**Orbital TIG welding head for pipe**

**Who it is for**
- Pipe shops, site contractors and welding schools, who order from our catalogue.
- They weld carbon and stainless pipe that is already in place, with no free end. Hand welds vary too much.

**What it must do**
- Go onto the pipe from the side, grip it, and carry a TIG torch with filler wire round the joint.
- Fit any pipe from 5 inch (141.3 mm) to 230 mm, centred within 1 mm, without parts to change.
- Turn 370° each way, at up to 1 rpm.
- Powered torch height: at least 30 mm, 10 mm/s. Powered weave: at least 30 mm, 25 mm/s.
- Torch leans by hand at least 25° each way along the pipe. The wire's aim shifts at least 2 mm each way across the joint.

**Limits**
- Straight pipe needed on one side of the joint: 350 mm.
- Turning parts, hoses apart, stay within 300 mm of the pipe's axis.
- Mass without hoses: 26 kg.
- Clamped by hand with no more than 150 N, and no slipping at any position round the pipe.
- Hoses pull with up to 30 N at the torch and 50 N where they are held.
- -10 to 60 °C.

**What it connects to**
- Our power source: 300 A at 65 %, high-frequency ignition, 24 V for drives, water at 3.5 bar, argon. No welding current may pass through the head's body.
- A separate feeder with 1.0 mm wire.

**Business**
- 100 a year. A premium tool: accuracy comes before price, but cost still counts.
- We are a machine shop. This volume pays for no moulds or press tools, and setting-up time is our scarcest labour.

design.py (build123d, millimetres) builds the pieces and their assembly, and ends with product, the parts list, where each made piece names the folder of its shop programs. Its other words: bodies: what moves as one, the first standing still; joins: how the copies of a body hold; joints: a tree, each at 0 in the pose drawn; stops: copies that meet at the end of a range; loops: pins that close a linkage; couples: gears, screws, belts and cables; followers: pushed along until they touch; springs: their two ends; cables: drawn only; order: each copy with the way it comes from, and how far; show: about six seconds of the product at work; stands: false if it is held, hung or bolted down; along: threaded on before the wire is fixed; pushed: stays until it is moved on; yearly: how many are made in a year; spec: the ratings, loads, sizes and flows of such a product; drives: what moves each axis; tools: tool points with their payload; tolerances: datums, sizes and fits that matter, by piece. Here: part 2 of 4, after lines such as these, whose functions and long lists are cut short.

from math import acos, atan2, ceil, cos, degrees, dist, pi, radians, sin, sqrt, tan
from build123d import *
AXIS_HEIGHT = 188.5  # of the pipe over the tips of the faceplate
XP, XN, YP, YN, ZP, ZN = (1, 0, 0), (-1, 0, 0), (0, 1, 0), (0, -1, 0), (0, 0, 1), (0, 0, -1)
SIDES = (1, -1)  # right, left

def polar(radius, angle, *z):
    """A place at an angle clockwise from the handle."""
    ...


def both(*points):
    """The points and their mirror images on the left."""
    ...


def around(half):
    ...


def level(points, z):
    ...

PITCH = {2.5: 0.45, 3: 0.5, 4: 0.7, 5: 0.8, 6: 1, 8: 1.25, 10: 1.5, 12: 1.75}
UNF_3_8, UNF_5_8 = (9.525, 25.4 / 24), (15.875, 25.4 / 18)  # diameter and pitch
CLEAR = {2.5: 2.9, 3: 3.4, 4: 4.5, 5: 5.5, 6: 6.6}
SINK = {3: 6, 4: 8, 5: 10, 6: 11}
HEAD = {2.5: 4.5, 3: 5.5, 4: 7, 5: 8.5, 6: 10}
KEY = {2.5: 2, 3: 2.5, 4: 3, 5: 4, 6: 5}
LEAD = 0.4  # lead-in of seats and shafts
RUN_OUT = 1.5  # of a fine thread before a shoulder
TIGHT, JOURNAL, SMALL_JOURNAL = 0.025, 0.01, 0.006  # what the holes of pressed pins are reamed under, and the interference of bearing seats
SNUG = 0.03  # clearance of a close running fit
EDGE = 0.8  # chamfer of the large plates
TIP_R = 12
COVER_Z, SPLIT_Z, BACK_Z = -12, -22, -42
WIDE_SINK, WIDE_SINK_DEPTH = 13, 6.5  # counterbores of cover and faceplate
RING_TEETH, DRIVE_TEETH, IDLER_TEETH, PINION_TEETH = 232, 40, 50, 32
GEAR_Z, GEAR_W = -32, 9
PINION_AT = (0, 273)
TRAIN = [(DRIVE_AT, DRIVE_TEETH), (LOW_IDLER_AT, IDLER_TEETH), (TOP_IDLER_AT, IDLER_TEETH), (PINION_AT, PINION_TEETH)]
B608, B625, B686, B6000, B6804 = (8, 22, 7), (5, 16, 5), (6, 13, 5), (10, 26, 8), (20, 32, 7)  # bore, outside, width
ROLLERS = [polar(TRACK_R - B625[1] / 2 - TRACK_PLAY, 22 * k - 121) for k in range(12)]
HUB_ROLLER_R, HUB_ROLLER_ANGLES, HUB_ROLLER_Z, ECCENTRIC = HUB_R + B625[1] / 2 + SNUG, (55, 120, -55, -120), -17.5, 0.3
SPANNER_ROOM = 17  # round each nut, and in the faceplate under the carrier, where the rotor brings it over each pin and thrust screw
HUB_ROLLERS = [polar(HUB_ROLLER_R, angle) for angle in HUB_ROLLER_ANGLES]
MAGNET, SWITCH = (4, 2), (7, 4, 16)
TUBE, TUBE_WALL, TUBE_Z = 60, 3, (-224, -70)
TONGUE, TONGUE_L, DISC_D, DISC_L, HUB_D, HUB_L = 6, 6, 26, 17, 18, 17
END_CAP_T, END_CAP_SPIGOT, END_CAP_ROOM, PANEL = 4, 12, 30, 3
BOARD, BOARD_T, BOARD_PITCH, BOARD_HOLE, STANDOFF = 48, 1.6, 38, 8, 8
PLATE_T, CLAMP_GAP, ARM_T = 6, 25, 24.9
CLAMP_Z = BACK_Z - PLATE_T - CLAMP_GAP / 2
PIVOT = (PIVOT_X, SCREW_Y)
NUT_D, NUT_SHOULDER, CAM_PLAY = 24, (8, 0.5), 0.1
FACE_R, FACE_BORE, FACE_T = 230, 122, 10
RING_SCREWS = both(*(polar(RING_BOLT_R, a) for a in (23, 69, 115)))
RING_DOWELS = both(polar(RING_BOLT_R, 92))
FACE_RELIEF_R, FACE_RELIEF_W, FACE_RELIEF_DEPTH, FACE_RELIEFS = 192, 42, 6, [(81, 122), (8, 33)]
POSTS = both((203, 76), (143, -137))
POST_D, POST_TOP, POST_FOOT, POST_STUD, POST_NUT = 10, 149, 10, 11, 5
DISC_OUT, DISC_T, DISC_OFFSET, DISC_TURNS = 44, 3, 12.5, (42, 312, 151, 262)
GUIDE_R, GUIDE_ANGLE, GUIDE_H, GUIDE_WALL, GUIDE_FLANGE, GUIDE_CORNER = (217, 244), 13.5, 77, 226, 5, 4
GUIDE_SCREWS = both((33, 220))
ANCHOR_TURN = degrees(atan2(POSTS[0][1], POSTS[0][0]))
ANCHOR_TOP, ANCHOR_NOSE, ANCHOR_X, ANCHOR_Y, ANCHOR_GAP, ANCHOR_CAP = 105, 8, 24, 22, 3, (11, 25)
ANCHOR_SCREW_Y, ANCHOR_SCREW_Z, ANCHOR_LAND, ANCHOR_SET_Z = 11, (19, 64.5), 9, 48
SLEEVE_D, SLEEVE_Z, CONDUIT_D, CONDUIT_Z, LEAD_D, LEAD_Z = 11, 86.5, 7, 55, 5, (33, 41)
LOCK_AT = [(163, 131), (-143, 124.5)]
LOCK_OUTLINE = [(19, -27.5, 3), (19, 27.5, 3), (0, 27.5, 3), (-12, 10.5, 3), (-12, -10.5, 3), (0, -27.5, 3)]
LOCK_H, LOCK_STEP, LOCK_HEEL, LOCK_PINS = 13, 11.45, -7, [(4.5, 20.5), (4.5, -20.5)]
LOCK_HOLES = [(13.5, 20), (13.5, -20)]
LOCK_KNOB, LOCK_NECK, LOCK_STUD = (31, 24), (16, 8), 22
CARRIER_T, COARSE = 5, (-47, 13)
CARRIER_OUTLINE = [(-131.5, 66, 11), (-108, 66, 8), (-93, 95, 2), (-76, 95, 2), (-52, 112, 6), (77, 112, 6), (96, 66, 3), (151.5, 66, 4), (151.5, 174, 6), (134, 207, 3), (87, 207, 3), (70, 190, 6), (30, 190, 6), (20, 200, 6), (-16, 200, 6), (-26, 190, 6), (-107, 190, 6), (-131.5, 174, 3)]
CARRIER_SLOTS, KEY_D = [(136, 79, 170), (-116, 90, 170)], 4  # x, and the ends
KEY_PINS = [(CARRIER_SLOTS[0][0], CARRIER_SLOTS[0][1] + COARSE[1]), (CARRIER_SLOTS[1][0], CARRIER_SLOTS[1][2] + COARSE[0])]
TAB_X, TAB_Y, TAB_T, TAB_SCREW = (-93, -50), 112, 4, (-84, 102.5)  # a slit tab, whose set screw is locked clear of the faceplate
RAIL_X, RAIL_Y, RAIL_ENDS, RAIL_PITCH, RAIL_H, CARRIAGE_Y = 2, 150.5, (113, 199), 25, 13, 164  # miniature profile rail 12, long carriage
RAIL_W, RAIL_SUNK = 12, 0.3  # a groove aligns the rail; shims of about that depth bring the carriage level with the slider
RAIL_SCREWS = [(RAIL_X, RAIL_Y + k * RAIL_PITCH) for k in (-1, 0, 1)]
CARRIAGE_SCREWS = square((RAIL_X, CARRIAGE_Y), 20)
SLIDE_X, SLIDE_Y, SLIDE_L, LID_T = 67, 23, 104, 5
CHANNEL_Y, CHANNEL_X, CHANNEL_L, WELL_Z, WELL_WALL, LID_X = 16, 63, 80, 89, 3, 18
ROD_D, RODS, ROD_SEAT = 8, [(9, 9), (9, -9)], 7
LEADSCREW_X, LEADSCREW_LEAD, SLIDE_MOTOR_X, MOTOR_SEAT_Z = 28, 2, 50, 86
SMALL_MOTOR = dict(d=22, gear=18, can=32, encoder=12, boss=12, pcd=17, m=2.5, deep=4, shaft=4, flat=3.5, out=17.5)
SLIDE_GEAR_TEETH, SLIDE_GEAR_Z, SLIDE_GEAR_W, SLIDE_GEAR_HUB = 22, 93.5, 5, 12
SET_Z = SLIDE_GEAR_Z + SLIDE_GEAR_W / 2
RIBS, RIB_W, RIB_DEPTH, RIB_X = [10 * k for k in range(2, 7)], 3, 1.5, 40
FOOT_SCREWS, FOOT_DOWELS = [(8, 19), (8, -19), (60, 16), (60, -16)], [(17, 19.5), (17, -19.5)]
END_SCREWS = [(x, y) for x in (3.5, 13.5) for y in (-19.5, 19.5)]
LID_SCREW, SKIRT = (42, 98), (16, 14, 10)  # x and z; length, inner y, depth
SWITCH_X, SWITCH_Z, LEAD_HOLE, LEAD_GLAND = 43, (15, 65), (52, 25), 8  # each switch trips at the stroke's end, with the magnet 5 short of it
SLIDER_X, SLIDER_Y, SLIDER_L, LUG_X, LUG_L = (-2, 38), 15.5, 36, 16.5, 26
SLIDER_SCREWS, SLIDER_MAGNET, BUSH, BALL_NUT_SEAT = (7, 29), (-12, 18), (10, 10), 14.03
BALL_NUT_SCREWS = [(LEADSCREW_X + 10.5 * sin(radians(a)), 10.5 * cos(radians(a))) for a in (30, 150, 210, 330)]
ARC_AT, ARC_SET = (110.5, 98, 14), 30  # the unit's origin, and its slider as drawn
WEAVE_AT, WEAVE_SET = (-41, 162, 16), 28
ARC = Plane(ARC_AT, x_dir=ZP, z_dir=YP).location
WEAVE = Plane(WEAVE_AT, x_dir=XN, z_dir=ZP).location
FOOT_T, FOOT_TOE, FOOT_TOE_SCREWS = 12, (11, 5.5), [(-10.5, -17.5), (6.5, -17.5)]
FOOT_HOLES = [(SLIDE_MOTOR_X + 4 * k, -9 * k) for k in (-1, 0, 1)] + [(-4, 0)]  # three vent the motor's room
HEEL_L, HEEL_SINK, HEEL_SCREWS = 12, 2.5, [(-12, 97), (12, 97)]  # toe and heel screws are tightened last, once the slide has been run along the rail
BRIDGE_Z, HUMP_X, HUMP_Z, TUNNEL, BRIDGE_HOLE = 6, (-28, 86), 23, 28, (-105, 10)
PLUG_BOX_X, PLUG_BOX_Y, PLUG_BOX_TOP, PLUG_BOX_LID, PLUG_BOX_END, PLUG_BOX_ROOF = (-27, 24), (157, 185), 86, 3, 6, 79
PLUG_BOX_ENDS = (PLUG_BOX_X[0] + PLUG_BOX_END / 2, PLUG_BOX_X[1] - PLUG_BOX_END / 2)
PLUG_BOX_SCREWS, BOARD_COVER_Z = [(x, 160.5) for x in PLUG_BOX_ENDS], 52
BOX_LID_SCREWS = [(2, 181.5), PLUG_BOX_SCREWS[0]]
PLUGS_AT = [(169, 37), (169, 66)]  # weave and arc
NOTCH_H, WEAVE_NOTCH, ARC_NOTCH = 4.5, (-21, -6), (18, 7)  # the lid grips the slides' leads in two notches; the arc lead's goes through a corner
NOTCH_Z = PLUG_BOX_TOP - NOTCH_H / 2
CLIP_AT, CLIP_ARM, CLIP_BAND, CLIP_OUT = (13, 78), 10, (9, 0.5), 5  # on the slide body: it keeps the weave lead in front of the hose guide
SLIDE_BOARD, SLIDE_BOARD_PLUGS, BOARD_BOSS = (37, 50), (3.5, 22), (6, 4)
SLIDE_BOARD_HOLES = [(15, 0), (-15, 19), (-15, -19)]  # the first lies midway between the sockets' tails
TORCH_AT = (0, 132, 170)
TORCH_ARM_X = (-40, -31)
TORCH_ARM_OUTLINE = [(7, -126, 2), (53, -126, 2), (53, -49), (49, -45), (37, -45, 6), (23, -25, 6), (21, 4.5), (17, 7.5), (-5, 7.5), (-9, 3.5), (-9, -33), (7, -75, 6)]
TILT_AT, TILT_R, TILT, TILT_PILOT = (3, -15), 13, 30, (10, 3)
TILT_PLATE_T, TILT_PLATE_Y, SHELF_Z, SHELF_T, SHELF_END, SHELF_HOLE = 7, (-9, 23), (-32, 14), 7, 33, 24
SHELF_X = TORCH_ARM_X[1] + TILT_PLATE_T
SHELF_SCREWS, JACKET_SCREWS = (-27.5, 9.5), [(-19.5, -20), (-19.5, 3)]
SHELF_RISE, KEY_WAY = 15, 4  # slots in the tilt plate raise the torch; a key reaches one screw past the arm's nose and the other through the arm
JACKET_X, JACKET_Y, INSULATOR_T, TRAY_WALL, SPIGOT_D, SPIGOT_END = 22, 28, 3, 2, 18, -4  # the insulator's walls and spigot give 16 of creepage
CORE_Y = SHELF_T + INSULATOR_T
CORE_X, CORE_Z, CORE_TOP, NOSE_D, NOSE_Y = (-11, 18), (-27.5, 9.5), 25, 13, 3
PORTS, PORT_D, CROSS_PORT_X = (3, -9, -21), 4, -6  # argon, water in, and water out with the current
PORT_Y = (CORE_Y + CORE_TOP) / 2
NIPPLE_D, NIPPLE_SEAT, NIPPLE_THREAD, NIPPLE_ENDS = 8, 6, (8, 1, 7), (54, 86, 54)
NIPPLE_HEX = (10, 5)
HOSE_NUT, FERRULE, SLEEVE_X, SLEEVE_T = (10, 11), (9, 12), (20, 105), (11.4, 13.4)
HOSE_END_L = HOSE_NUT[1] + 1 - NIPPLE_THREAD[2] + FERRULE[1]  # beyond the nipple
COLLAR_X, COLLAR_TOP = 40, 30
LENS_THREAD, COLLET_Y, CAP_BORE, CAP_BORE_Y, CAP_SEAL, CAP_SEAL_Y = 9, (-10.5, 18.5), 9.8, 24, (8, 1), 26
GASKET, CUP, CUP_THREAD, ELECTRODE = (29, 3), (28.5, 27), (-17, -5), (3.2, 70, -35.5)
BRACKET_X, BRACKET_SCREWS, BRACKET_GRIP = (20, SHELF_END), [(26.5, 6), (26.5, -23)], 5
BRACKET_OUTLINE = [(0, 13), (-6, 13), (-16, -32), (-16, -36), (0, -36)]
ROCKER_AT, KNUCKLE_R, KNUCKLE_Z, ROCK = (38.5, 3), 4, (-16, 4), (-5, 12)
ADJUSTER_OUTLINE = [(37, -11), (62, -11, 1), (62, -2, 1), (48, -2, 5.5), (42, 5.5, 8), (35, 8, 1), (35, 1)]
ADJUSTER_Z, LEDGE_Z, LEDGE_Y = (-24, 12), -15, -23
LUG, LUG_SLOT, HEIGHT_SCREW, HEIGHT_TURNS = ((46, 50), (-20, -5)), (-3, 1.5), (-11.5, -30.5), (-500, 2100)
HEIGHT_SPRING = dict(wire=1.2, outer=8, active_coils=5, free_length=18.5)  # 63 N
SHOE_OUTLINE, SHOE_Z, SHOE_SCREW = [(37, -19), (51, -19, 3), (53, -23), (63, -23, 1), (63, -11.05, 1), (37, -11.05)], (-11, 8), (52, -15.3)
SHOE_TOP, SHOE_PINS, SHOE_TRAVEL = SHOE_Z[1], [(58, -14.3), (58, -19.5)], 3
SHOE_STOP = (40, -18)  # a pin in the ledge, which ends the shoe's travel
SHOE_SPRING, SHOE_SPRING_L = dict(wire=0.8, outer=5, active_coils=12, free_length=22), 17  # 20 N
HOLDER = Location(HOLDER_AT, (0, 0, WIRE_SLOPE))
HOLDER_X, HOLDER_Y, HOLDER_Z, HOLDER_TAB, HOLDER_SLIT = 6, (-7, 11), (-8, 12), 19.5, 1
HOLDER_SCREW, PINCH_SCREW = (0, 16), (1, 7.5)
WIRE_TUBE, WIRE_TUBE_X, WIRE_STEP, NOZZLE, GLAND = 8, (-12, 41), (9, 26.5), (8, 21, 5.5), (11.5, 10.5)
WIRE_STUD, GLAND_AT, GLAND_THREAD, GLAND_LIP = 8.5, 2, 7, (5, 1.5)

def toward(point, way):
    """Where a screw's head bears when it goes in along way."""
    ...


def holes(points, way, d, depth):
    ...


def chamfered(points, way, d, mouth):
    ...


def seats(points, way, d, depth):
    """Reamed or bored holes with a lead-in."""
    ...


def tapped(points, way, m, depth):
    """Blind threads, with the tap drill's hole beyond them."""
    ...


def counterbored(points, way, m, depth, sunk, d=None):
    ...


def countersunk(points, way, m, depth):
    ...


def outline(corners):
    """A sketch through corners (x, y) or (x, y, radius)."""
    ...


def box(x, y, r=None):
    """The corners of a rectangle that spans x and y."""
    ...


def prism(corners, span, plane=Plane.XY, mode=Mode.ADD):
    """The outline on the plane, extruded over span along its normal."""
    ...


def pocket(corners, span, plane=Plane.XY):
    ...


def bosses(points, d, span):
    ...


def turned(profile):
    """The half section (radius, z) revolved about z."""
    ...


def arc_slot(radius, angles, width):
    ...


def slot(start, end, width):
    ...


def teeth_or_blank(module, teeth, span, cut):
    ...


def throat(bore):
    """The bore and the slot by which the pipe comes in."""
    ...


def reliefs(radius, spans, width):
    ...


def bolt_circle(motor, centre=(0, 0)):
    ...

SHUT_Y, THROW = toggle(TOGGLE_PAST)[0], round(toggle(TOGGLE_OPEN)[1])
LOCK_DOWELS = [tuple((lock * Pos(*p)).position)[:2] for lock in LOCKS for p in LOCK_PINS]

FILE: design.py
def make_faceplate():
    with BuildPart() as plate:
        with BuildSketch() as plan:
            Circle(FACE_R)
            add(throat(FACE_BORE), mode=Mode.SUBTRACT)
            fillet(plan.vertices().group_by(Axis.Y)[0], TIP_R)
        extrude(amount=-FACE_T)
        chamfer(plate.edges().group_by(Axis.Z)[-1], EDGE)
        with BuildSketch(Plane.XY.offset(-FACE_T)):
            add(reliefs(FACE_RELIEF_R, FACE_RELIEFS, FACE_RELIEF_W))
        extrude(amount=FACE_RELIEF_DEPTH, mode=Mode.SUBTRACT)
        counterbored(level(RING_SCREWS, 0), ZN, 6, FACE_T, WIDE_SINK_DEPTH, WIDE_SINK)
        seats(level(RING_DOWELS, -FACE_T), ZP, 5.03, FACE_T)
        holes(level(POSTS, 0), ZN, POST_D, FACE_T)
        holes(level(LOCK_AT, 0), ZN, 8, FACE_T)
        holes([(0, HUB_ROLLER_R, 0)], ZN, SPANNER_ROOM, FACE_T)  # the carrier uncovers it at its inner end
        seats(level(KEY_PINS + LOCK_DOWELS, 0), ZN, KEY_D - TIGHT, FACE_T)
        countersunk(level(GUIDE_SCREWS, -FACE_T), ZP, 5, FACE_T)
    return plate.part


def make_post():
    r, top = POST_D / 2, POST_TOP + POST_STUD
    with BuildPart() as post:
        turned([(0, -POST_FOOT), (r - 1, -POST_FOOT), (r, 1 - POST_FOOT), (r, POST_TOP), (4, POST_TOP), (4, top - 0.8), (3.2, top), (0, top)])
    return post.part


def make_post_disc():
    r = DISC_OUT / 2
    with BuildPart() as disc:
        turned([(0, 0), (r, 0), (r, DISC_T - 0.5), (r - 0.5, DISC_T), (0, DISC_T)])
        holes([(-DISC_OFFSET, 0, 0)], ZP, 8.2, DISC_T)
    return disc.part


def make_hose_guide():
    with BuildPart() as guide:
        with BuildSketch() as plan:
            Circle(GUIDE_R[1])
            Circle(GUIDE_R[0], mode=Mode.SUBTRACT)
            Polygon((0, 0), *both(polar(2 * GUIDE_R[1], GUIDE_ANGLE)), align=None, mode=Mode.INTERSECT)
            chamfer(plan.vertices().group_by(Axis.Y)[-1], GUIDE_CORNER)
        extrude(amount=GUIDE_H)
        pocket(box((GUIDE_WALL, GUIDE_R[1] + 5), (GUIDE_FLANGE, GUIDE_H - GUIDE_FLANGE)), around(GUIDE_R[1]), Plane.YZ)
        tapped(level(GUIDE_SCREWS, 0), ZP, 5, 12)
    return guide.part


ANCHOR_MID = ANCHOR_X + ANCHOR_GAP / 2
HOSE_GRIP = 0.85  # the beds squeeze hoses and leads to this share of their diameter
HOSE_BEDS = [(HOSE_GRIP * SLEEVE_D, SLEEVE_Z, 3 * SLEEVE_D + 1), (HOSE_GRIP * CONDUIT_D, CONDUIT_Z, CONDUIT_D + 1), (HOSE_GRIP * LEAD_D, sum(LEAD_Z) / 2, LEAD_Z[1] - LEAD_Z[0] + LEAD_D + 1)]


def hose_beds():
    for d, z, width in HOSE_BEDS:
        pocket(box((ANCHOR_MID - d / 2, ANCHOR_MID + d / 2), (z - width / 2, z + width / 2)), around(2 * ANCHOR_Y), Plane.XZ)


def anchor_screws(x):
    return [(x, y, z) for y in around(ANCHOR_SCREW_Y) for z in ANCHOR_SCREW_Z]


def make_hose_anchor():
    with BuildPart() as anchor:
        prism([(-2 * ANCHOR_NOSE, 0, ANCHOR_NOSE - 0.2), (ANCHOR_X, -ANCHOR_Y - 1, 1), (ANCHOR_X, ANCHOR_Y + 1, 1)], (POST_NUT, ANCHOR_TOP))
        hose_beds()
        holes([(0, 0, ANCHOR_TOP)], ZN, POST_D + 0.1, ANCHOR_TOP)
        tapped(anchor_screws(ANCHOR_X), XN, 4, 8)
        holes([(ANCHOR_X, 0, ANCHOR_SET_Z - 1)], XN, 5, ANCHOR_X)
    return anchor.part


def make_anchor_cap():
    inner = ANCHOR_X + ANCHOR_GAP
    back = inner + ANCHOR_CAP[0]
    with BuildPart() as cap:
        prism(box(around(ANCHOR_CAP[1]), (POST_NUT, ANCHOR_TOP), 3), (inner, back), Plane.YZ)
        chamfer(cap.edges().group_by(Axis.X)[-1], 2 * EDGE)
        for z in ANCHOR_SCREW_Z:
            prism(box((ANCHOR_X, inner), around(ANCHOR_Y - 3)), (z - ANCHOR_LAND / 2, z + ANCHOR_LAND / 2))
        hose_beds()
        counterbored(anchor_screws(back), XN, 4, back - ANCHOR_X, 4.5)
    return cap.part


def make_lock_block():
    """It stands on its heel and presses the carrier down with its toe."""
    with BuildPart() as block:
        prism(LOCK_OUTLINE, (0, LOCK_H))
        pocket(box((LOCK_STEP, 40), around(40)), (0, CARRIER_T))
        pocket(box((LOCK_HEEL, 40), around(40)), (0, 0.5))
        holes([(0, 0, 0)], ZP, 8.5, LOCK_H)
        holes(level(LOCK_PINS, 0), ZP, KEY_D + 0.2, LOCK_H)
        holes(level(LOCK_PINS, LOCK_H), ZN, 6, 4)
        holes(level(LOCK_HOLES, LOCK_H), ZN, 1.5, 3)
    return block.part


def make_lock_knob():
    r, neck, top = LOCK_KNOB[0] / 2, LOCK_NECK[0] / 2, LOCK_NECK[1] + LOCK_KNOB[1]
    with BuildPart() as knob:
        turned([(0, -LOCK_STUD), (3.2, -LOCK_STUD), (4, 0.8 - LOCK_STUD), (4, 0), (neck, 0), (neck, LOCK_NECK[1]), (r - 1, LOCK_NECK[1]), (r, LOCK_NECK[1] + 1), (r, top - 1), (r - 1, top), (0, top)])
    return knob.part


# Carrier, slides and bridge


def on_arc(points):
    """Points (y, z) of the arc slide, as they lie in the head."""
    return [(ARC_AT[0] + y, ARC_AT[1] + z) for y, z in points]


def on_weave(points, z=WEAVE_AT[2]):
    return [(WEAVE_AT[0] - x, WEAVE_AT[1] - y, z) for x, y in points]


ARC_LOW = CARRIER_T - ARC_AT[2]  # the carrier's face, in the arc slide's x
ARC_SLIDER_SCREWS = on_arc([(0, ARC_SET + z) for z in SLIDER_SCREWS])


def make_carrier():
    with BuildPart() as carrier:
        with BuildSketch():
            add(outline(CARRIER_OUTLINE))
            for x, low, high in CARRIER_SLOTS:
                add(slot((x, low + 0.05), (x, high - 0.05), KEY_D + 0.1), mode=Mode.SUBTRACT)
            add(slot((TAB_X[0] + 1.5, TAB_Y - 25), (TAB_X[0] + 1.5, TAB_Y - 1.5), 3), mode=Mode.SUBTRACT)
        extrude(amount=CARRIER_T)
        pocket(box((TAB_X[0] + 1, TAB_X[1] + 10), (TAB_Y - 30, TAB_Y), 1.5), (TAB_T, CARRIER_T))
        pocket(box([RAIL_X + x for x in around((RAIL_W + SNUG) / 2)], (RAIL_ENDS[0] - 10, RAIL_ENDS[1] + 10)), (CARRIER_T - RAIL_SUNK, CARRIER_T))
        holes([(*TAB_SCREW, 0)], ZP, 4, CARRIER_T)
        holes(level(RAIL_SCREWS, 0), ZP, 3, CARRIER_T)
        holes(level(on_arc(FOOT_TOE_SCREWS), 0), ZP, 4, CARRIER_T)
        counterbored(level(on_arc(HEEL_SCREWS), 0), ZP, 4, CARRIER_T, HEEL_SINK, SINK[4] + 0.5)
    return carrier.part


def make_slide_body():
    screw, motor = (LEADSCREW_X, 0), (SLIDE_MOTOR_X, 0)
    with BuildPart() as body:
        prism(box((0, SLIDE_X), around(SLIDE_Y), 1), (0, SLIDE_L))
        with BuildSketch():
            add(slot((-CHANNEL_Y, 0), (CHANNEL_X - CHANNEL_Y, 0), 2 * CHANNEL_Y))
        extrude(amount=CHANNEL_L, mode=Mode.SUBTRACT)
        with BuildSketch(Plane.XY.offset(WELL_Z)):  # the gears' well
            add(outline(box((LID_X + 0.5, SLIDE_X - WELL_WALL), around(SLIDE_Y - WELL_WALL), 3.5)))
            with Locations(screw):
                Circle(SLIDE_GEAR_TEETH / 2 + 2.5)
        extrude(amount=SLIDE_L - WELL_Z, mode=Mode.SUBTRACT)
        for z in RIBS:
            span = (z - RIB_W / 2, z + RIB_W / 2)
            pocket(box((SLIDE_X - RIB_DEPTH, SLIDE_X + 1), around(SLIDE_Y + 1)), span)
            for side in SIDES:
                extrude(Plane.XZ.offset(side * SLIDE_Y) * slot((RIB_X, z), (SLIDE_X + RIB_W, z), RIB_W), amount=RIB_DEPTH, both=True, mode=Mode.SUBTRACT)
        holes([(*motor, CHANNEL_L)], ZP, SMALL_MOTOR["d"] + 1, MOTOR_SEAT_Z - CHANNEL_L)
        seats([(*motor, WELL_Z)], ZN, SMALL_MOTOR["boss"] + 0.03, WELL_Z - MOTOR_SEAT_Z)
        holes(level(bolt_circle(SMALL_MOTOR, motor), WELL_Z), ZN, CLEAR[2.5], WELL_Z - MOTOR_SEAT_Z)
        seats([(*screw, WELL_Z)], ZN, B686[1] - JOURNAL, WELL_Z - CHANNEL_L)
        seats(level(RODS, SLIDE_L), ZN, ROD_D + 0.02, SLIDE_L - CHANNEL_L)
        tapped(level(FOOT_SCREWS, 0), ZP, 3, 7)
        seats(level(FOOT_DOWELS, 0), ZP, 3.02, 6)
        tapped(level(END_SCREWS, SLIDE_L), ZN, 3, 7)
        for side in SIDES:
            holes([(LID_SCREW[0], side * SLIDE_Y, LID_SCREW[1])], (0, -side, 0), CLEAR[3], WELL_WALL)
        holes([(LEADSCREW_X, SLIDE_Y, SET_Z)], YN, 6, WELL_WALL)  # for the keys of the gears' set screws
        holes([(SLIDE_X, 0, SET_Z)], XN, 3, WELL_WALL)
        countersunk([(SWITCH_X, -SLIDE_Y, z) for z in SWITCH_Z], YP, 3, SLIDE_Y - CHANNEL_Y)
        holes([(LEAD_HOLE[0], -SLIDE_Y, LEAD_HOLE[1])], YP, LEAD_GLAND, SLIDE_Y)
        holes([(CLIP_AT[0], -SLIDE_Y, CLIP_AT[1])], YP, 3, SLIDE_Y - CHANNEL_Y)
    return body.part


def make_slide_lid():
    length, inner, depth = SKIRT
    with BuildPart() as lid:
        prism(box((LID_X, SLIDE_X), around(SLIDE_Y), 1), (0, LID_T))
        for side in SIDES:
            outer = side * (SLIDE_Y - WELL_WALL - 0.1)
            prism(box((LID_SCREW[0] - length / 2, LID_SCREW[0] + length / 2), (side * inner, outer), 1), (-depth, 0))
            holes([(LID_SCREW[0], outer, LID_SCREW[1] - SLIDE_L)], (0, -side, 0), 3, SLIDE_Y - inner)
    return lid.part


def make_slider():
    with BuildPart() as slider:
        prism(box(SLIDER_X, around(SLIDER_Y), 0.5), (0, SLIDER_L))
        pocket(box((LUG_X, SLIDE_X), around(SLIDE_Y)), (LUG_L, SLIDER_L))
        seats(level(RODS, SLIDER_L), ZN, BUSH[0], SLIDER_L)
        chamfered(level(RODS, 0), ZP, BUSH[0], BUSH[0] + 2 * LEAD)
        seats([(LEADSCREW_X, 0, LUG_L)], ZN, BALL_NUT_SEAT, LUG_L)
        tapped(level(BALL_NUT_SCREWS, LUG_L), ZN, 3, 7)
        tapped([(SLIDER_X[0], 0, z) for z in SLIDER_SCREWS], XP, 4, 9)
        holes([(SLIDER_X[1], *SLIDER_MAGNET)], XN, MAGNET[0] + 0.1, MAGNET[1])
    return slider.part


def make_slide_gear(cut=True):
    with BuildPart() as wheel:
        bosses([(0, 0)], SLIDE_GEAR_HUB, (0, SLIDE_GEAR_W))
        teeth_or_blank(1, SLIDE_GEAR_TEETH, (SLIDE_GEAR_W, 2 * SLIDE_GEAR_W), cut)
        seats([(0, 0, 0)], ZP, SMALL_MOTOR["shaft"] + 0.02, 2 * SLIDE_GEAR_W)
        holes([(SLIDE_GEAR_HUB / 2, 0, SLIDE_GEAR_W / 2)], XN, 3, SLIDE_GEAR_HUB / 2)
    return wheel.part


def slide_seats(place, thick):
    """What a slide's foot needs: seats for rods and floating bearing, two dowels and four screws."""
    seats(place(FOOT_DOWELS), ZN, 3 - TIGHT, thick)
    seats(place(RODS), ZN, ROD_D + 0.02, ROD_SEAT + 0.3)
    seats(place([(LEADSCREW_X, 0)]), ZN, B686[1] + 0.02, B686[2] + 1.5)
    counterbored([(x, y, z - thick) for x, y, z in place(FOOT_SCREWS)], ZP, 3, thick, thick - 6)


def make_arc_slide_foot():
    (length, thick), half = FOOT_TOE, 17
    with BuildPart() as foot:
        prism(box((ARC_LOW, SLIDE_X), around(SLIDE_Y)), (-FOOT_T, 0))
        prism(box((-half - 2, half - 4), (-FOOT_T - length, 0), 3), (ARC_LOW, ARC_LOW + thick), Plane.YZ)
        slide_seats(lambda points: level(points, 0), FOOT_T)
        holes(level(FOOT_HOLES, 0), ZN, 2.5, FOOT_T)
        holes([(ARC_LOW, *p) for p in FOOT_TOE_SCREWS], XP, CLEAR[4], thick)
    return foot.part


def make_end_plate():
    with BuildPart() as plate:
        prism(box((0, LID_X), around(SLIDE_Y), 1), (0, LID_T))
        holes(level(END_SCREWS, 0), ZP, CLEAR[3], LID_T)
    return plate.part


def make_arc_slide_heel():
    """The arc slide's end plate, drawn down to the carrier."""
    with BuildPart() as heel:
        prism(box((ARC_LOW, LID_X), around(SLIDE_Y)), (0, LID_T))
        prism(box((ARC_LOW, -0.2), around(SLIDE_Y)), (-HEEL_L, 0))
        holes(level(END_SCREWS, 0), ZP, CLEAR[3], LID_T)
        holes([(ARC_LOW, y, z - SLIDE_L) for y, z in HEEL_SCREWS], XP, 4, -ARC_LOW)
    return heel.part


def make_bridge():
    (x0, y0, base), (ax, ay, az) = WEAVE_AT, ARC_AT
    low, high, tongue = y0 - SLIDE_Y, y0 + SLIDE_Y, (ay + ARC_SET, ay + ARC_SET + SLIDER_L)
    end, seat = ax + SLIDE_Y - 2, az + SLIDER_X[0]
    with BuildPart() as bridge:
        prism([(x0 - SLIDE_X, low, 1), (HUMP_X[1] - 12, low, 6), (HUMP_X[1], tongue[0], 3), (end, tongue[0], 3), (end, tongue[1], 3), (HUMP_X[1], tongue[1], 6), (HUMP_X[1] - 12, high, 3), (x0 - SLIDE_X, high, 1)], (BRIDGE_Z, HUMP_Z))
        across = (low - 30, high + 30)
        pocket(box((x0 - 2 * SLIDE_X, HUMP_X[0]), across), (base, HUMP_Z))
        pocket(box((HUMP_X[1], 2 * end), across), (seat + 1, HUMP_Z))
        pocket(box((ax - SLIDER_Y - 0.05, ax + SLIDER_Y + 0.05), across), (seat, HUMP_Z))
        pocket(box((RAIL_X - TUNNEL / 2, RAIL_X + TUNNEL / 2), across), (BRIDGE_Z, CARRIER_T + RAIL_H))
        slide_seats(on_weave, base - BRIDGE_Z)
        holes(level(CARRIAGE_SCREWS, HUMP_Z), ZN, CLEAR[3], HUMP_Z - BRIDGE_Z)
        holes([(BRIDGE_HOLE[0], low, BRIDGE_HOLE[1])], YP, 2.5, 3)
        countersunk(level(ARC_SLIDER_SCREWS, BRIDGE_Z), ZP, 4, seat - BRIDGE_Z)
        counterbored(level(PLUG_BOX_SCREWS, BRIDGE_Z), ZP, 3, HUMP_Z, HUMP_Z - BRIDGE_Z - 6)
    return bridge.part


CORNER = Location((PLUG_BOX_X[1], PLUG_BOX_Y[1], NOTCH_Z), (0, 0, 45))  # of the plug box; x points out of its notch


def make_plug_box():
    (x0, x1), (y0, y1) = PLUG_BOX_X, PLUG_BOX_Y
    room = (x0 + PLUG_BOX_END, x1 - PLUG_BOX_END)
    flank = [(-ARC_NOTCH[0], ARC_NOTCH[1] / 2), (-ARC_NOTCH[1] / 2, ARC_NOTCH[1] / 2, 2), (-8, 8), (8, 8)]  # the notch's mouth is rounded
    with BuildPart() as case:
        prism(box(PLUG_BOX_X, PLUG_BOX_Y, 1), (HUMP_Z, PLUG_BOX_TOP))
        pocket(box(PLUG_BOX_X, (y1 - PANEL, y1)), (HUMP_Z, PLUG_BOX_ROOF))
        pocket(box(room, (0, PLUG_BOX_ROOF), 3.1), (-y1, -y0 - PANEL), Plane.XZ)
        pocket(box(room, (y0 + PANEL, y1 - 7), 5.5), (PLUG_BOX_ROOF - 4, PLUG_BOX_TOP))
        tapped(level(BOX_LID_SCREWS, PLUG_BOX_TOP), ZN, 3, 7)
        tapped(level(PLUG_BOX_SCREWS, HUMP_Z), ZP, 3, 7)
        tapped([(x, y1 - PANEL, BOARD_COVER_Z) for x in PLUG_BOX_ENDS], YN, 3, 7)
        holes([(x1, *at) for at in PLUGS_AT], XN, 16, PLUG_BOX_END)  # GX16 panel sockets
        pocket(box(WEAVE_NOTCH, (y1 - 14, y1)), (PLUG_BOX_TOP - NOTCH_H, PLUG_BOX_TOP))
        extrude(CORNER * outline(flank + [(x, -y, *r) for x, y, *r in reversed(flank)]), amount=NOTCH_H / 2, both=True, mode=Mode.SUBTRACT)
    return case.part


def make_board_cover():
    """The back of the plug box, which carries the slide board; z points into the box."""
    half = (PLUG_BOX_X[1] - PLUG_BOX_X[0]) / 2
    with BuildPart() as cover:
        prism(box(around(half), (HUMP_Z + 0.2 - BOARD_COVER_Z, PLUG_BOX_ROOF - 0.2 - BOARD_COVER_Z), 1), (-PANEL, 0))
        bosses(SLIDE_BOARD_HOLES, BOARD_BOSS[0], (0, BOARD_BOSS[1]))
        holes(level(SLIDE_BOARD_HOLES, -PANEL), ZP, 3, PANEL + BOARD_BOSS[1])
        holes(both((half - PLUG_BOX_END / 2, 0, 0)), ZN, CLEAR[3], PANEL)
    return cover.part


def make_slide_board():
    with BuildPart() as board:
        prism(box(*(around(size / 2) for size in SLIDE_BOARD)), (0, BOARD_T))
        holes(level(SLIDE_BOARD_HOLES, 0), ZP, 3.2, BOARD_T)
    return board.part


def make_plug_box_lid():
    with BuildPart() as lid:
        prism(box(PLUG_BOX_X, PLUG_BOX_Y, 1), (0, PLUG_BOX_LID))
        holes(level(BOX_LID_SCREWS, 0), ZP, CLEAR[3], PLUG_BOX_LID)
    return lid.part


# Torch and wire guide

ARM_SCREWS = [(WEAVE_AT[1] - TORCH_AT[1], WEAVE_AT[2] + WEAVE_SET + z - TORCH_AT[2]) for z in SLIDER_SCREWS]
TILT_SCREWS = [TILT_AT, (TILT_AT[0], TILT_AT[1] + TILT_R)]
SHOE_THREAD = tuple((HOLDER * Pos(*HOLDER_SCREW)).position)[:2]


def height_slot(z, width):
    return slot((SHELF_T / 2 + 0.05, z), (SHELF_T / 2 + SHELF_RISE - 0.05, z), width)


def make_torch_arm():
    (inner, outer), (middle, low) = TORCH_ARM_X, ARM_SCREWS[0]
    with BuildPart() as arm:
        prism(TORCH_ARM_OUTLINE, TORCH_ARM_X, Plane.YZ)
        pocket(box((middle - SLIDER_Y - 0.05, middle + SLIDER_Y + 0.05), (low - 30, low + SLIDER_L), 5.5), (inner, inner + 1), Plane.YZ)
        counterbored([(outer, *p) for p in ARM_SCREWS], XN, 4, outer - inner, 4)
        holes([(outer, *TILT_AT)], XN, CLEAR[5], outer - inner)
        seats([(outer, *TILT_AT)], XN, TILT_PILOT[0], TILT_PILOT[1] + 0.5)
        extrude(Plane.YZ * Pos(*TILT_AT) * arc_slot(TILT_R, around(TILT - 0.5), 5.25), amount=-inner, dir=XN, mode=Mode.SUBTRACT)
        extrude(Plane.YZ * height_slot(SHELF_SCREWS[0], KEY_WAY), amount=-inner, dir=XN, mode=Mode.SUBTRACT)
    return arm.part


def make_tilt_plate():
    face = TORCH_ARM_X[1]
    with BuildPart() as plate:
        prism(box(TILT_PLATE_Y, SHELF_Z, 3), (face, SHELF_X), Plane.YZ)
        with BuildSketch(Plane.YZ.offset(face)):
            with Locations(TILT_AT):
                Circle(TILT_PILOT[0] / 2 - 0.025)
        extrude(amount=-TILT_PILOT[1])
        holes([(SHELF_X, *p) for p in TILT_SCREWS], XN, 5, TILT_PLATE_T + TILT_PILOT[1])
        for z in SHELF_SCREWS:
            for width, depth in ((3.2, TILT_PLATE_T), (SINK[3] + 0.2, 3.3)):
                extrude(Plane.YZ.offset(face) * height_slot(z, width), amount=depth, dir=XP, mode=Mode.SUBTRACT)
    return plate.part


def make_torch_shelf():
    with BuildPart() as shelf:
        prism(box((SHELF_X, SHELF_END), SHELF_Z), (-SHELF_T, 0), Plane.XZ)
        seats([(0, 0, 0)], YP, SHELF_HOLE, SHELF_T)
        holes([(x, 0, z) for x, z in JACKET_SCREWS], YP, CLEAR[3], SHELF_T)
        holes([(x, 0, z) for x, z in BRACKET_SCREWS], YP, 3, SHELF_T)
        tapped([(SHELF_X, SHELF_T / 2, z) for z in SHELF_SCREWS], XP, 3, 7)
    return shelf.part


def upright(corners, span, mode=Mode.ADD):
    """An outline (x, z), extruded over span along the electrode."""
    prism(corners, (-span[1], -span[0]), Plane.XZ, mode)


def on_electrode(d, span):
    with Locations(toward((0, span[0], 0), YN)):
        Cylinder(d / 2, span[1] - span[0], align=(Align.CENTER, Align.CENTER, Align.MIN))


def round_core(room, end, r):
    """The core's plan with room on three sides, drawn out to x = end."""
    (back, _), (far, near) = CORE_X, CORE_Z
    return [(back - room, far - room, r), (end, far - room), (end, near + room), (back - room, near + room, r)]

def make_torch_insulator():
    """A tray round the core, with a spigot that goes through shelf and gasket."""
    with BuildPart() as tray:
        upright(round_core(TRAY_WALL, SHELF_END, 6), (SHELF_T, CORE_TOP - 0.2))
        upright(round_core(0.1, 2 * SHELF_END, 3.5), (CORE_Y, CORE_TOP), Mode.SUBTRACT)
        on_electrode(SPIGOT_D, (SPIGOT_END, SHELF_T))
        seats([(0, CORE_Y, 0)], YN, NOSE_D + 0.1, CORE_Y - SPIGOT_END)
    return tray.part


def make_torch_jacket():
    """It stands just clear of the shelf, so that its screws press core and insulator down."""
    low = SHELF_T + 0.2
    with BuildPart() as jacket:
        upright(box((SHELF_X + 0.2, JACKET_X), SHELF_Z, 1), (low, JACKET_Y))
        upright(round_core(TRAY_WALL + 0.1, 2 * JACKET_X, 5.5), (low, CORE_TOP), Mode.SUBTRACT)
        holes([(0, JACKET_Y, 0)], YN, NOSE_D + 0.5, JACKET_Y - CORE_Y)
        tapped([(x, low, z) for x, z in JACKET_SCREWS], YP, 3, 10)
    return jacket.part


def make_torch_core(threaded=True):
    """Water runs in beside the electrode, across, and out round the welding cable. The gas lens seats on the nose."""
    face = CORE_X[1]
    with BuildPart() as core:
        upright(box(CORE_X, CORE_Z, 3.5), (CORE_Y, CORE_TOP))
        on_electrode(NOSE_D, (NOSE_Y, JACKET_Y))
        if threaded:
            holes([(0, JACKET_Y, 0)], YN, UNF_3_8[0], JACKET_Y)
        seats([(0, JACKET_Y, 0)], YN, CAP_BORE, JACKET_Y - CAP_BORE_Y)
        holes([(face, PORT_Y, PORTS[0])], XN, PORT_D, face - 1)
        holes([(face, PORT_Y, z) for z in PORTS[1:]], XN, PORT_D, face - CROSS_PORT_X + PORT_D / 2)
        holes([(face, PORT_Y, z) for z in PORTS], XN, NIPPLE_D + 0.1, NIPPLE_SEAT)
        with Locations(*(toward((face - NIPPLE_SEAT, PORT_Y, z), XP) for z in PORTS)):  # the drill's point
            Cone((NIPPLE_D + 0.1) / 2, 0, 0.3 * NIPPLE_D, align=(Align.CENTER, Align.CENTER, Align.MIN), mode=Mode.SUBTRACT)
        holes([(CROSS_PORT_X, PORT_Y, CORE_Z[0])], ZP, PORT_D, PORTS[1] - CORE_Z[0])
    return core.part


def make_core_plug():
    with BuildPart() as plug:
        turned(box((0, PORT_D / 2 - 0.04), (0, PORTS[2] - CORE_Z[0] - PORT_D / 2)))
    return plug.part


def nipple(end):
    (d, _, thread), r, length = NIPPLE_THREAD, NIPPLE_D / 2, end - CORE_X[1] + NIPPLE_SEAT
    across, long = NIPPLE_HEX
    with BuildPart() as tube:
        turned([(0, 0), (r - LEAD, 0), (r, LEAD), (r, length - thread - RUN_OUT), (d / 2, length - 0.6), (d / 2 - 0.6, length), (PORT_D / 2 + 0.75, length), (PORT_D / 2, length - 1.3), (0, length - 1.3)])
        with BuildSketch(Plane.XY.offset(length - thread - RUN_OUT)):
            RegularPolygon(across / 2, 6, major_radius=False)
        extrude(amount=-long)
        holes([(0, 0, 0)], ZP, PORT_D, length)
    return tube.part


def make_hose_nipple():
    return nipple(NIPPLE_ENDS[0])


def make_long_hose_nipple():
    return nipple(NIPPLE_ENDS[1])


def round_hoses(thick, span, mode=Mode.ADD):
    extrude(Plane.YZ.offset(span[0]) * slot((PORT_Y, PORTS[0]), (PORT_Y, PORTS[2]), thick), amount=span[1] - span[0], dir=XP, mode=mode)


def make_hose_collar():
    """It laps over the insulator's walls, and holds the hoses' sleeve."""
    (far, near), room = CORE_Z, TRAY_WALL + 0.1
    with BuildPart() as collar:
        prism(box((CORE_Y - 0.7, COLLAR_TOP), (SHELF_Z[0] + 0.5, SHELF_Z[1] - 0.5), 1), (JACKET_X, COLLAR_X), Plane.YZ)
        upright(box((0, SHELF_END + 3.2), (far - room, near + room), 3.1), (SHELF_T, CORE_TOP - 0.1), Mode.SUBTRACT)
        round_hoses(SLEEVE_T[1] - 0.2, (JACKET_X, COLLAR_X), Mode.SUBTRACT)
    return collar.part


def make_adjuster_bracket():
    """Of laminate: it keeps the wire, which touches the work, insulated from the head."""
    (x, y), face = ROCKER_AT, BRACKET_X[1]
    with BuildPart() as bracket:
        prism(BRACKET_OUTLINE, BRACKET_X, Plane.YZ)
        prism([(face, -7), (x + KNUCKLE_R, -7), (x + KNUCKLE_R, y + KNUCKLE_R, 3), (x - KNUCKLE_R, y + KNUCKLE_R), (x - KNUCKLE_R, 0), (face, 0)], KNUCKLE_Z)
        seats([(x, y, KNUCKLE_Z[1])], ZN, 3 + SNUG, KNUCKLE_Z[1] - KNUCKLE_Z[0])
        counterbored([(x, -20, z) for x, z in BRACKET_SCREWS], YP, 3, 20, 20 - BRACKET_GRIP)
        holes([(face, *HEIGHT_SCREW)], XN, 4, face - BRACKET_X[0])
    return bracket.part


def make_adjuster_arm():
    (left, low), (right, _, _) = ADJUSTER_OUTLINE[:2]
    (y, z), back = HEIGHT_SCREW, ADJUSTER_Z[0]
    with BuildPart() as arm:
        prism(ADJUSTER_OUTLINE, ADJUSTER_Z)
        prism([(left, low), (left, LEDGE_Y), (right, LEDGE_Y, 1), (right, low + 2), (left, low + 2)], (back, LEDGE_Z))
        prism(box(*LUG), (z - 5, back))
        pocket(box((0, ROCKER_AT[0] + KNUCKLE_R + 4), (KNUCKLE_Z[0] - 0.05, KNUCKLE_Z[1] + 0.05), 3.1), (-20, -low - 2.5), Plane.XZ)
        extrude(Plane.YZ * slot(*((y + end, z) for end in LUG_SLOT), CLEAR[4]), amount=right, dir=XP, mode=Mode.SUBTRACT)
        seats([(*ROCKER_AT, ADJUSTER_Z[1])], ZN, 3 - TIGHT, ADJUSTER_Z[1] - KNUCKLE_Z[1])
        seats(level(SHOE_PINS + [SHOE_STOP, ROCKER_AT], back), ZP, 3 - TIGHT, LEDGE_Z - back)
        holes([(*SHOE_SCREW, LEDGE_Z)], ZN, 3, LEDGE_Z - back)
    return arm.part


def make_height_spring():
    return coil_spring(HEIGHT_SPRING, LUG[0][0] - BRACKET_X[1])


def make_shoe_spring():
    return coil_spring(SHOE_SPRING, SHOE_SPRING_L)


def make_adjuster_shoe():
    with BuildPart() as shoe:
        prism(SHOE_OUTLINE, SHOE_Z)
        for y in (-14.5, -19):
            pocket(box((56, 70), (y - 0.9, y + 0.9), 0.85), (SHOE_TOP - 1, SHOE_TOP))
        holes([(*SHOE_SCREW, SHOE_TOP)], ZN, CLEAR[3], SHOE_TOP - LEDGE_Z)
        holes([(*SHOE_SCREW, LEDGE_Z)], ZP, SHOE_SPRING["outer"] + 0.5, SHOE_SPRING_L)
        seats(level(SHOE_PINS, SHOE_Z[0]), ZP, 3 + SNUG, 15)
        tapped([(*SHOE_THREAD, SHOE_TOP)], ZN, 4, 9)
    return shoe.part


def make_wire_holder():
    """A slit clamp; x runs along the wire."""
    with BuildPart() as holder:
        prism([(HOLDER_Y[0], HOLDER_Z[0], 3), (HOLDER_Y[1], HOLDER_Z[0]), (HOLDER_Y[1], SHOE_TOP), (HOLDER_TAB, SHOE_TOP), (HOLDER_TAB, HOLDER_Z[1]), (HOLDER_Y[0], HOLDER_Z[1], 3)], around(HOLDER_X), Plane.YZ)
        pocket(box((HOLDER_X - 2, HOLDER_X), (HOLDER_Y[1], HOLDER_TAB)), HOLDER_Z)
        seats([(HOLDER_X, 0, 0)], XN, WIRE_TUBE, 2 * HOLDER_X)
        pocket(box(around(HOLDER_X), (0, HOLDER_Y[1])), around(HOLDER_SLIT / 2))
        holes([(*HOLDER_SCREW, HOLDER_Z[1])], ZN, CLEAR[4], HOLDER_Z[1] - SHOE_TOP)
        holes([(*PINCH_SCREW, HOLDER_Z[1])], ZN, CLEAR[4], HOLDER_Z[1])
        holes([(*PINCH_SCREW, 0)], ZN, 4, -HOLDER_Z[0])
    return holder.part


def make_wire_tube():
    r, (front, back) = WIRE_TUBE / 2 - 0.015, WIRE_TUBE_X
    (wide, step), end = WIRE_STEP, back + WIRE_STUD
    with BuildPart() as tube:
        turned([(0, front), (r - LEAD, front), (r, front + LEAD), (r, step), (wide / 2, step), (wide / 2, back), (4, back), (4, end - 0.8), (3.2, end), (0, end)])
        holes([(0, 0, front)], ZP, 5 - PITCH[5], end - front)  # takes the liner
        holes([(0, 0, front)], ZP, 5, 8)
    return tube.part


def make_wire_nozzle():
    d, length, stud = NOZZLE
    with BuildPart() as nozzle:
        turned([(0.65, -length), (1.5, -length), (d / 2, -8), (d / 2, 0), (2.5, 0), (2.5, stud - 0.5), (2, stud), (0.65, stud)])
        holes([(0, 0, stud)], ZN, 2.5, 18)
    return nozzle.part


def make_gland_nut():
    """Its lip draws the collar of the conduit's liner against the wire tube."""
    r, length = GLAND[0] / 2, GLAND[1]
    with BuildPart() as nut:
        turned([(0, 0), (r - 0.5, 0), (r, 0.5), (r, length), (0, length)])
        holes([(0, 0, 0)], ZP, 8, GLAND_THREAD)
        holes([(0, 0, 0)], ZP, 8 - PITCH[8], length - GLAND_LIP[1])
        holes([(0, 0, 0)], ZP, GLAND_LIP[0], length)
    return nut.part


# Bought parts


def key_socket(z, across, depth):
    with BuildSketch(Plane.XY.offset(z)) as socket:
        RegularPolygon(across / 2, 6, major_radius=False)
    extrude(socket.sketch, amount=-depth, mode=Mode.SUBTRACT)


def shank(m, length):
    return [(0, -length), (0.38 * m, -length), (m / 2, 0.12 * m - length)]


def cap_screw(m, length):
    r = HEAD[m] / 2
    with BuildPart() as screw:
        turned(shank(m, length) + [(m / 2, 0), (r, 0), (r, 0.9 * m), (0.9 * r, m), (0, m)])
        key_socket(m, KEY[m], 0.55 * m)
    return screw.part


def button_screw(m, length):
    r, top = 0.95 * m, 0.55 * m
    with BuildPart() as screw:
        turned(shank(m, length) + [(m / 2, 0), (r, 0), (r, 0.15 * top), (0.75 * r, top, 0.4 * m), (0, top)])
        key_socket(top, KEY[m] - 0.5 - (m > 4) / 2, 0.6 * top)
    return screw.part


def flat_screw(m, length):
    with BuildPart() as screw:
        turned(shank(m, length) + [(m / 2, -0.62 * m), (1.12 * m, 0), (0, 0)])
        key_socket(0, KEY[m] - 0.5 - (m > 4) / 2, 0.45 * m)
    return screw.part


def set_screw(m, length):
    with BuildPart() as screw:
        turned(shank(m, length) + [(m / 2, 0), (0, 0)])
        key_socket(0, m / 2, 0.39 * length)
    return screw.part


def hex_nut(m, across, height, dome=0):
    with BuildPart() as nut:
        with BuildSketch():
            RegularPolygon(across / 2, 6, major_radius=False)
        extrude(amount=height)
        r, c = across / 2, 0.12 * height
        revolve(Plane.XZ * outline([(0, 0), (r, 0), (1.16 * r, c), (1.16 * r, height - c), (r, height), (0, height)]), Axis.Z, mode=Mode.INTERSECT)
        if dome:
            turned([(0, height), (0.95 * r, height), (0.95 * r, dome, 0.9 * r), (0, dome)])
        holes([(0, 0, 0)], ZP, m, 1.5 * height if dome else height)
    return nut.part


def dowel(d, length):
    c = d / 10
    with BuildPart() as pin:
        turned([(0, 0), (d / 2 - c, 0), (d / 2, c), (d / 2, length - c), (d / 2 - c, length), (0, length)])
    return pin.part


def sleeve(bore, outside, length):
    with BuildPart() as tube:
        turned(box((bore / 2, outside / 2), (0, length)))
    return tube.part


def bearing(size, flange=0):
    """Inner and outer ring of a shielded ball bearing; the flange stands at its top."""
    d, outside, width = size
    split, rim, r = d / 2 + 0.16 * (outside - d), outside / 2 - 0.12 * (outside - d), outside / 2
    lip = [(r, width - 1), (flange / 2, width - 1), (flange / 2, width)] if flange else [(r, width)]
    with BuildPart() as outer:
        turned([(split + 0.05, 0.3), (rim, 0.3), (rim, 0), (r, 0), *lip, (rim, width), (rim, width - 0.3), (split + 0.05, width - 0.3)])
    return sleeve(d, 2 * split, width), outer.part


def gear_motor(size, brake=0):
    """Case and shaft of a planetary gear motor with encoder; its face lies on z = 0."""
    r, gear_end, shaft_r = size["d"] / 2, -size["gear"], size["shaft"] / 2
    can_end = gear_end - size["can"] - brake
    end = can_end - size["encoder"]
    with BuildPart() as case:
        turned([(0, end), (0.9 * r, end), (0.9 * r, can_end), (r - 0.1, can_end), (r - 0.1, gear_end), (r, gear_end), (r, -LEAD), (r - LEAD, 0), (size["boss"] / 2, 0), (size["boss"] / 2, 2), (0, 2)])
        holes(level(bolt_circle(size), 0), ZN, size["m"], size["deep"])
        holes([(0, 0, 2)], ZN, size["shaft"] + 0.1, 12)
    with BuildPart() as shaft:
        turned([(0, -10), (shaft_r, -10), (shaft_r, size["out"] - 0.3), (shaft_r - 0.3, size["out"]), (0, size["out"])])
        pocket(box((size["flat"] - shaft_r, shaft_r), around(shaft_r)), (5, size["out"]))
    return case.part, shaft.part


def make_ball_screw():
    """8 x 2, in the slide's frame but on the z axis."""
    shoulder, neck, top = CHANNEL_L - 1, SLIDE_GEAR_Z - 0.2, SLIDE_GEAR_Z + 2 * SLIDE_GEAR_W
    with BuildPart() as screw:
        turned([(0, -6), (2.7, -6), (3, -5.7), (3, -0.5), (4, -0.5), (4, shoulder), (3, shoulder), (3, neck), (2, neck), (2, top - 0.3), (1.7, top), (0, top)])
        pocket(box((1.5, 2), around(2)), (neck, top))
    return screw.part


def make_ball_nut():
    with BuildPart() as nut:
        with BuildSketch():
            Circle(13.5)
            Rectangle(18, 27, mode=Mode.INTERSECT)
        extrude(amount=4)
        bosses([(0, 0)], 14, (-12, 0))
        holes([(0, 0, 4)], ZN, 8, 16)
        holes([(x - LEADSCREW_X, y, 4) for x, y in BALL_NUT_SCREWS], ZN, CLEAR[3], 4)
    return nut.part


def rail_section(play):
    w, waist = RAIL_W / 2 + play, RAIL_W / 2 - 1 + play
    right = [(w, -play), (w, 3.6), (waist, 4.6), (waist, 5.4), (w, 6.4), (w, 7.6 + play), (w - 0.4, 8 + play)]
    return right + [(-x, z) for x, z in reversed(right)]


def make_rail():
    with BuildPart() as rail:
        prism(rail_section(0), [RAIL_Y - y for y in reversed(RAIL_ENDS)], Plane.XZ)
        counterbored([(0, y - RAIL_Y, 8) for _, y in RAIL_SCREWS], ZN, 3, 8, 4.5)
    return rail.part


def make_carriage():
    with BuildPart() as carriage:
        prism(box(around(13.5), around(16.2)), (3, RAIL_H))
        prism(box(around(13.1), around(22.7)), (3, RAIL_H - 0.5))
        pocket(rail_section(0.1), around(25), Plane.XZ)
        holes([(x - RAIL_X, y - CARRIAGE_Y, RAIL_H) for x, y in CARRIAGE_SCREWS], ZN, 3, 3.5)
    return carriage.part


def make_hall_switch():
    wide, thick, long = SWITCH
    with BuildPart() as switch:
        prism(box(around(wide / 2), (0, thick)), around(long / 2))
        holes([(0, 0, 0)], YP, 3, thick)
    return switch.part


def coil_spring(size, length):
    return sleeve(size["outer"] - 2 * size["wire"], size["outer"], length)


def o_ring(bore, cord):
    with BuildPart() as ring:
        Torus((bore + cord) / 2, cord / 2)
    return ring.part


def panel_socket(m, pins, flange):
    """A GX socket and its nut: the panel's back lies on z = 0, the plug comes from +z."""
    with BuildPart() as socket:
        turned([(0, -7.5), (m / 2, -7.5), (m / 2, -2.5), (flange / 2, -2.5), (flange / 2, 0), (m / 2, 0), (m / 2, 11.5), (0, 11.5)])
        holes([(0, 0, 11.5)], ZN, m - 2.8, 10.5)
        pocket(box(around(1.1), (0, m / 2 - 0.8)), (1, 11.5))
        bosses([polar(m / 4 - 0.4, 360 * (k + 0.5) / pins) for k in range(pins)], 1, (-10, 9))
    return socket.part, hex_nut(m, m + 2, 2)


def make_cable_plug():
    """GX16; it lies in its socket's frame."""
    with BuildPart() as plug:
        turned([(8, 4.5), (9.5, 4.5), (9.5, 14), (8.5, 14), (8.5, 32), (5.5, 40), (0, 40), (0, 11.5), (8, 11.5)])
    return plug.part


def make_standoff():
    with BuildPart() as post:
        turned([(0, -6), (1.2, -6), (1.5, -5.7), (1.5, -0.75), (1.175, -0.75), (1.175, 0), (2.805, 0), (3.245, 0.44), (3.245, STANDOFF - 0.44), (2.805, STANDOFF), (0, STANDOFF)])
        with BuildSketch(Plane.XY.offset(-6)):
            RegularPolygon(2.75, 6, major_radius=False, rotation=30)
        extrude(amount=STANDOFF + 6, mode=Mode.INTERSECT)
        holes([(0, 0, STANDOFF)], ZN, 3, 6)
    return post.part


def spring_pin(length):
    with BuildPart() as pin:
        turned([(0.9, 0), (1.2, 0), (1.5, -0.6), (1.5, 0.6 - length), (1.2, -length), (0.9, -length)])
        pocket(box(around(0.18), (-3, 0)), (-length, 0))
    return pin.part


def make_cup_gasket():
    """As sold: the cup squeezes it by 0.5."""
    r, bore, spigot, low = GASKET[0] / 2, SPIGOT_D / 2, SHELF_HOLE / 2 - 0.05, -GASKET[1] - 0.5
    with BuildPart() as gasket:
        turned([(bore, low), (r, low), (r, 0), (spigot, 0), (spigot, SHELF_T - 0.5), (spigot - 0.5, SHELF_T), (bore, SHELF_T)])
    return gasket.part


def make_hose_end():
    """Union nut and crimped ferrule; the nipple's end lies on z = 0."""
    (across, length), (d, _, thread) = HOSE_NUT, NIPPLE_THREAD
    with BuildPart() as end:
        with BuildSketch(Plane.XY.offset(1 - thread)):
            RegularPolygon(across / 2, 6, major_radius=False, rotation=30)
        extrude(amount=length)
        bosses([(0, 0)], FERRULE[0], (0, HOSE_END_L))
        holes([(0, 0, 0)], ZN, d, thread)
        holes([(0, 0, 0)], ZP, PORT_D, HOSE_END_L)
    return end.part


def make_hose_sleeve():
    """Its end at the torch, where it covers the union nuts."""
    with BuildPart() as cover:
        round_hoses(SLEEVE_T[1], SLEEVE_X)
        round_hoses(SLEEVE_T[0], SLEEVE_X, Mode.SUBTRACT)
    return cover.part


def make_lead_bush():
    """For the weave lead, which does not flex, and which its clip holds."""
    r = LEAD_GLAND / 2
    with BuildPart() as bush:
        turned([(0, -7), (r - 0.6, -7), (r, -6.4), (r, 0), (0, 0)])
        with BuildSketch():
            RegularPolygon(5.5, 6, major_radius=False)
        extrude(amount=2)
        seats([(0, 0, 2)], ZN, LEAD_D, 9)
    return bush.part


def make_lead_gland():
    r = LEAD_GLAND / 2
    with BuildPart() as gland:
        turned([(0, -7), (r - 0.6, -7), (r, -6.4), (r, 6), (5.2, 6), (5.2, 14, 2), (0, 14)])
        for low, high in ((0, 3), (5, 10)):
            with BuildSketch(Plane.XY.offset(low)):
                RegularPolygon(5.5, 6, major_radius=False)
            extrude(amount=high - low)
        holes([(0, 0, 14)], ZN, LEAD_D, 21)
    return gland.part


def make_lead_clip():
    """A P-clip with its liner; its screw's hole lies on the origin."""
    wide, band = CLIP_BAND
    with BuildPart() as clip:
        prism(box(around(wide / 2), (-CLIP_ARM, wide / 2)), (0, 2 * band))
        with BuildSketch(Plane.YZ):
            with Locations((-CLIP_ARM, CLIP_OUT)):
                Circle(CLIP_OUT - band)
                Circle(LEAD_D / 2, mode=Mode.SUBTRACT)
        extrude(amount=wide / 2, both=True)
        holes([(0, 0, 0)], ZP, CLEAR[3], 2 * band)
    return clip.part


def make_gas_lens():
    """Along z, on the torch's origin. Argon passes the collet, and four holes lead it to the screen."""
    (low, high), stem, rim, nose, top = CUP_THREAD, UNF_3_8[0] / 2, UNF_5_8[0] / 2, NOSE_D / 2 - 0.1, NOSE_Y + LENS_THREAD
    with BuildPart() as lens:
        turned([(1.65, low), (4.2, low), (4.2, -6), (6.6, -6), (6.6, low), (rim, low), (rim, high), (nose, high), (nose, NOSE_Y), (stem, NOSE_Y), (stem, top), (3.3, top), (3.3, -8.5), (1.65, -11)])
        for way in (XP, XN, YP, YN):
            holes([(0, 0, -7.5)], way, 2.5, 5)
    return lens.part


def make_collet():
    bore, (low, top) = ELECTRODE[0] / 2, COLLET_Y
    with BuildPart() as collet:
        turned([(bore - 0.04, low), (1.97, low), (2.2, low + 0.36), (2.2, top - 2), (3.5, top - 2), (3.5, top), (bore + 0.03, top), (bore + 0.03, 0), (bore - 0.04, -5)])
        pocket(box(around(3), around(0.25)), (low, 5))
    return collet.part


def make_back_cap():
    """Its O-ring seals in the core's bore, wherever the collet stops it."""
    low, stem, groove = COLLET_Y[1], UNF_3_8[0] / 2, CAP_SEAL[0] / 2 + 0.1
    with BuildPart() as cap:
        turned([(1.75, low), (stem, low), (stem, JACKET_Y + 0.5), (10, JACKET_Y + 0.5), (10, JACKET_Y + 14, 2), (0, JACKET_Y + 14), (0, JACKET_Y + 10), (1.75, JACKET_Y + 10)])
        revolve(Plane.XZ * outline(box((groove, 2 * stem), (CAP_SEAL_Y - 0.7, CAP_SEAL_Y + 0.7))), Axis.Z, mode=Mode.SUBTRACT)
        holes([polar(11.5, 45 * k, JACKET_Y) for k in range(8)], ZP, 6, 15)
    return cap.part


def make_gas_cup():
    r, top = CUP[0] / 2, -GASKET[1]
    end, bore, recess, (low, high) = top - CUP[1], UNF_5_8[0] / 2, SPIGOT_D / 2 + 0.3, CUP_THREAD
    with BuildPart() as cup:
        turned([(bore, high), (recess, high), (recess, top), (r, top), (r, end + 9, 12), (11, end + 3.5, 3), (11, end, 1), (8, end), (8, end + 5), (10, end + 10), (10, low), (bore, low)])
    return cup.part


def make_electrode():
    d, length, tip = ELECTRODE
    with BuildPart() as electrode:
        turned([(0, tip), (0.3, tip), (d / 2, tip + 5), (d / 2, tip + length), (0, tip + length)])
    return electrode.part


def tooth_phases():
    """Where a tooth of each gear on the right stands, from the ring up to the pinion."""
    phases, (before, count, phase) = [], ((0, 0), RING_TEETH, 90)
    for at, teeth in TRAIN:
        line = degrees(atan2(at[1] - before[1], at[0] - before[0]))
        phase = (line + 180 + 180 / teeth + (line - phase) * count / teeth) % (360 / teeth)
        phases.append(phase)
        before, count = at, teeth
    return phases


# Where everything stands

STAND = Pos(0, 0, AXIS_HEIGHT) * Rot(90, 0, 0)
ALONG_X, ALONG_Y, FLIP = Rot(0, 90, 0), Rot(-90, 0, 0), Rot(0, 180, 0)
*PHASES, PINION_PHASE = tooth_phases()
GEARS = [STAND * Pos(side * at[0], at[1], GEAR_Z) * Rot(0, 0, phase if side > 0 else 180 - phase) for (at, _), phase in zip(TRAIN, PHASES) for side in SIDES]
ROLLER_SEATS = level(ROLLERS, GEAR_Z) + level(HUB_ROLLERS, HUB_ROLLER_Z - B625[2])
DRIVE = STAND * Pos(*PINION_AT)
PINION = DRIVE * Rot(0, 0, PINION_PHASE)
DISC_Z = BACK_Z - 0.5
HUB = PINION * Pos(0, 0, DISC_Z - DISC_L - 0.5)
END_CAP = DRIVE * Pos(0, 0, TUBE_Z[0])
BOARD_Z = END_CAP_SPIGOT + STANDOFF
CLAMP = STAND * Pos(0, 0, CLAMP_Z)
HALVES = [CLAMP, CLAMP * FLIP]
CENTRE_PIN = (0, SHUT_Y)
CAM_ROLLERS = [half * toward((*PIVOT, side * (ARM_T / 2 + NUT_SHOULDER[1])), (0, 0, -side)) for half in HALVES for side in SIDES]
LEAD_EXIT = toward((LEAD_HOLE[0], -SLIDE_Y, LEAD_HOLE[1]), YP)
ANCHOR = STAND * Pos(*POSTS[0]) * Rot(0, 0, ANCHOR_TURN)
SLIDES = [STAND * ARC, STAND * WEAVE]
SLIDERS = [slide * Pos(0, 0, z) for slide, z in zip(SLIDES, (ARC_SET, WEAVE_SET))]
LEADSCREWS = [slide * Pos(LEADSCREW_X, 0) * Rot(0, 0, 90) for slide in SLIDES]
SLIDE_MOTORS = [slide * Pos(SLIDE_MOTOR_X, 0) for slide in SLIDES]
SCREW_BEARINGS = [Pos(0, 0, WELL_Z + 1 - B686[2]), Pos(0, 0, CHANNEL_L - 1 + B686[2]) * FLIP]
FOOT_BEARING = Pos(0, 0, -0.5 - B686[2])
PLUGS = [STAND * Pos(PLUG_BOX_X[1] + 2.5, *at) * ALONG_X for at in PLUGS_AT]
BOARD_COVER = STAND * Pos(sum(PLUG_BOX_X) / 2, PLUG_BOX_Y[1] - PANEL, BOARD_COVER_Z) * Rot(90, 0, 0)
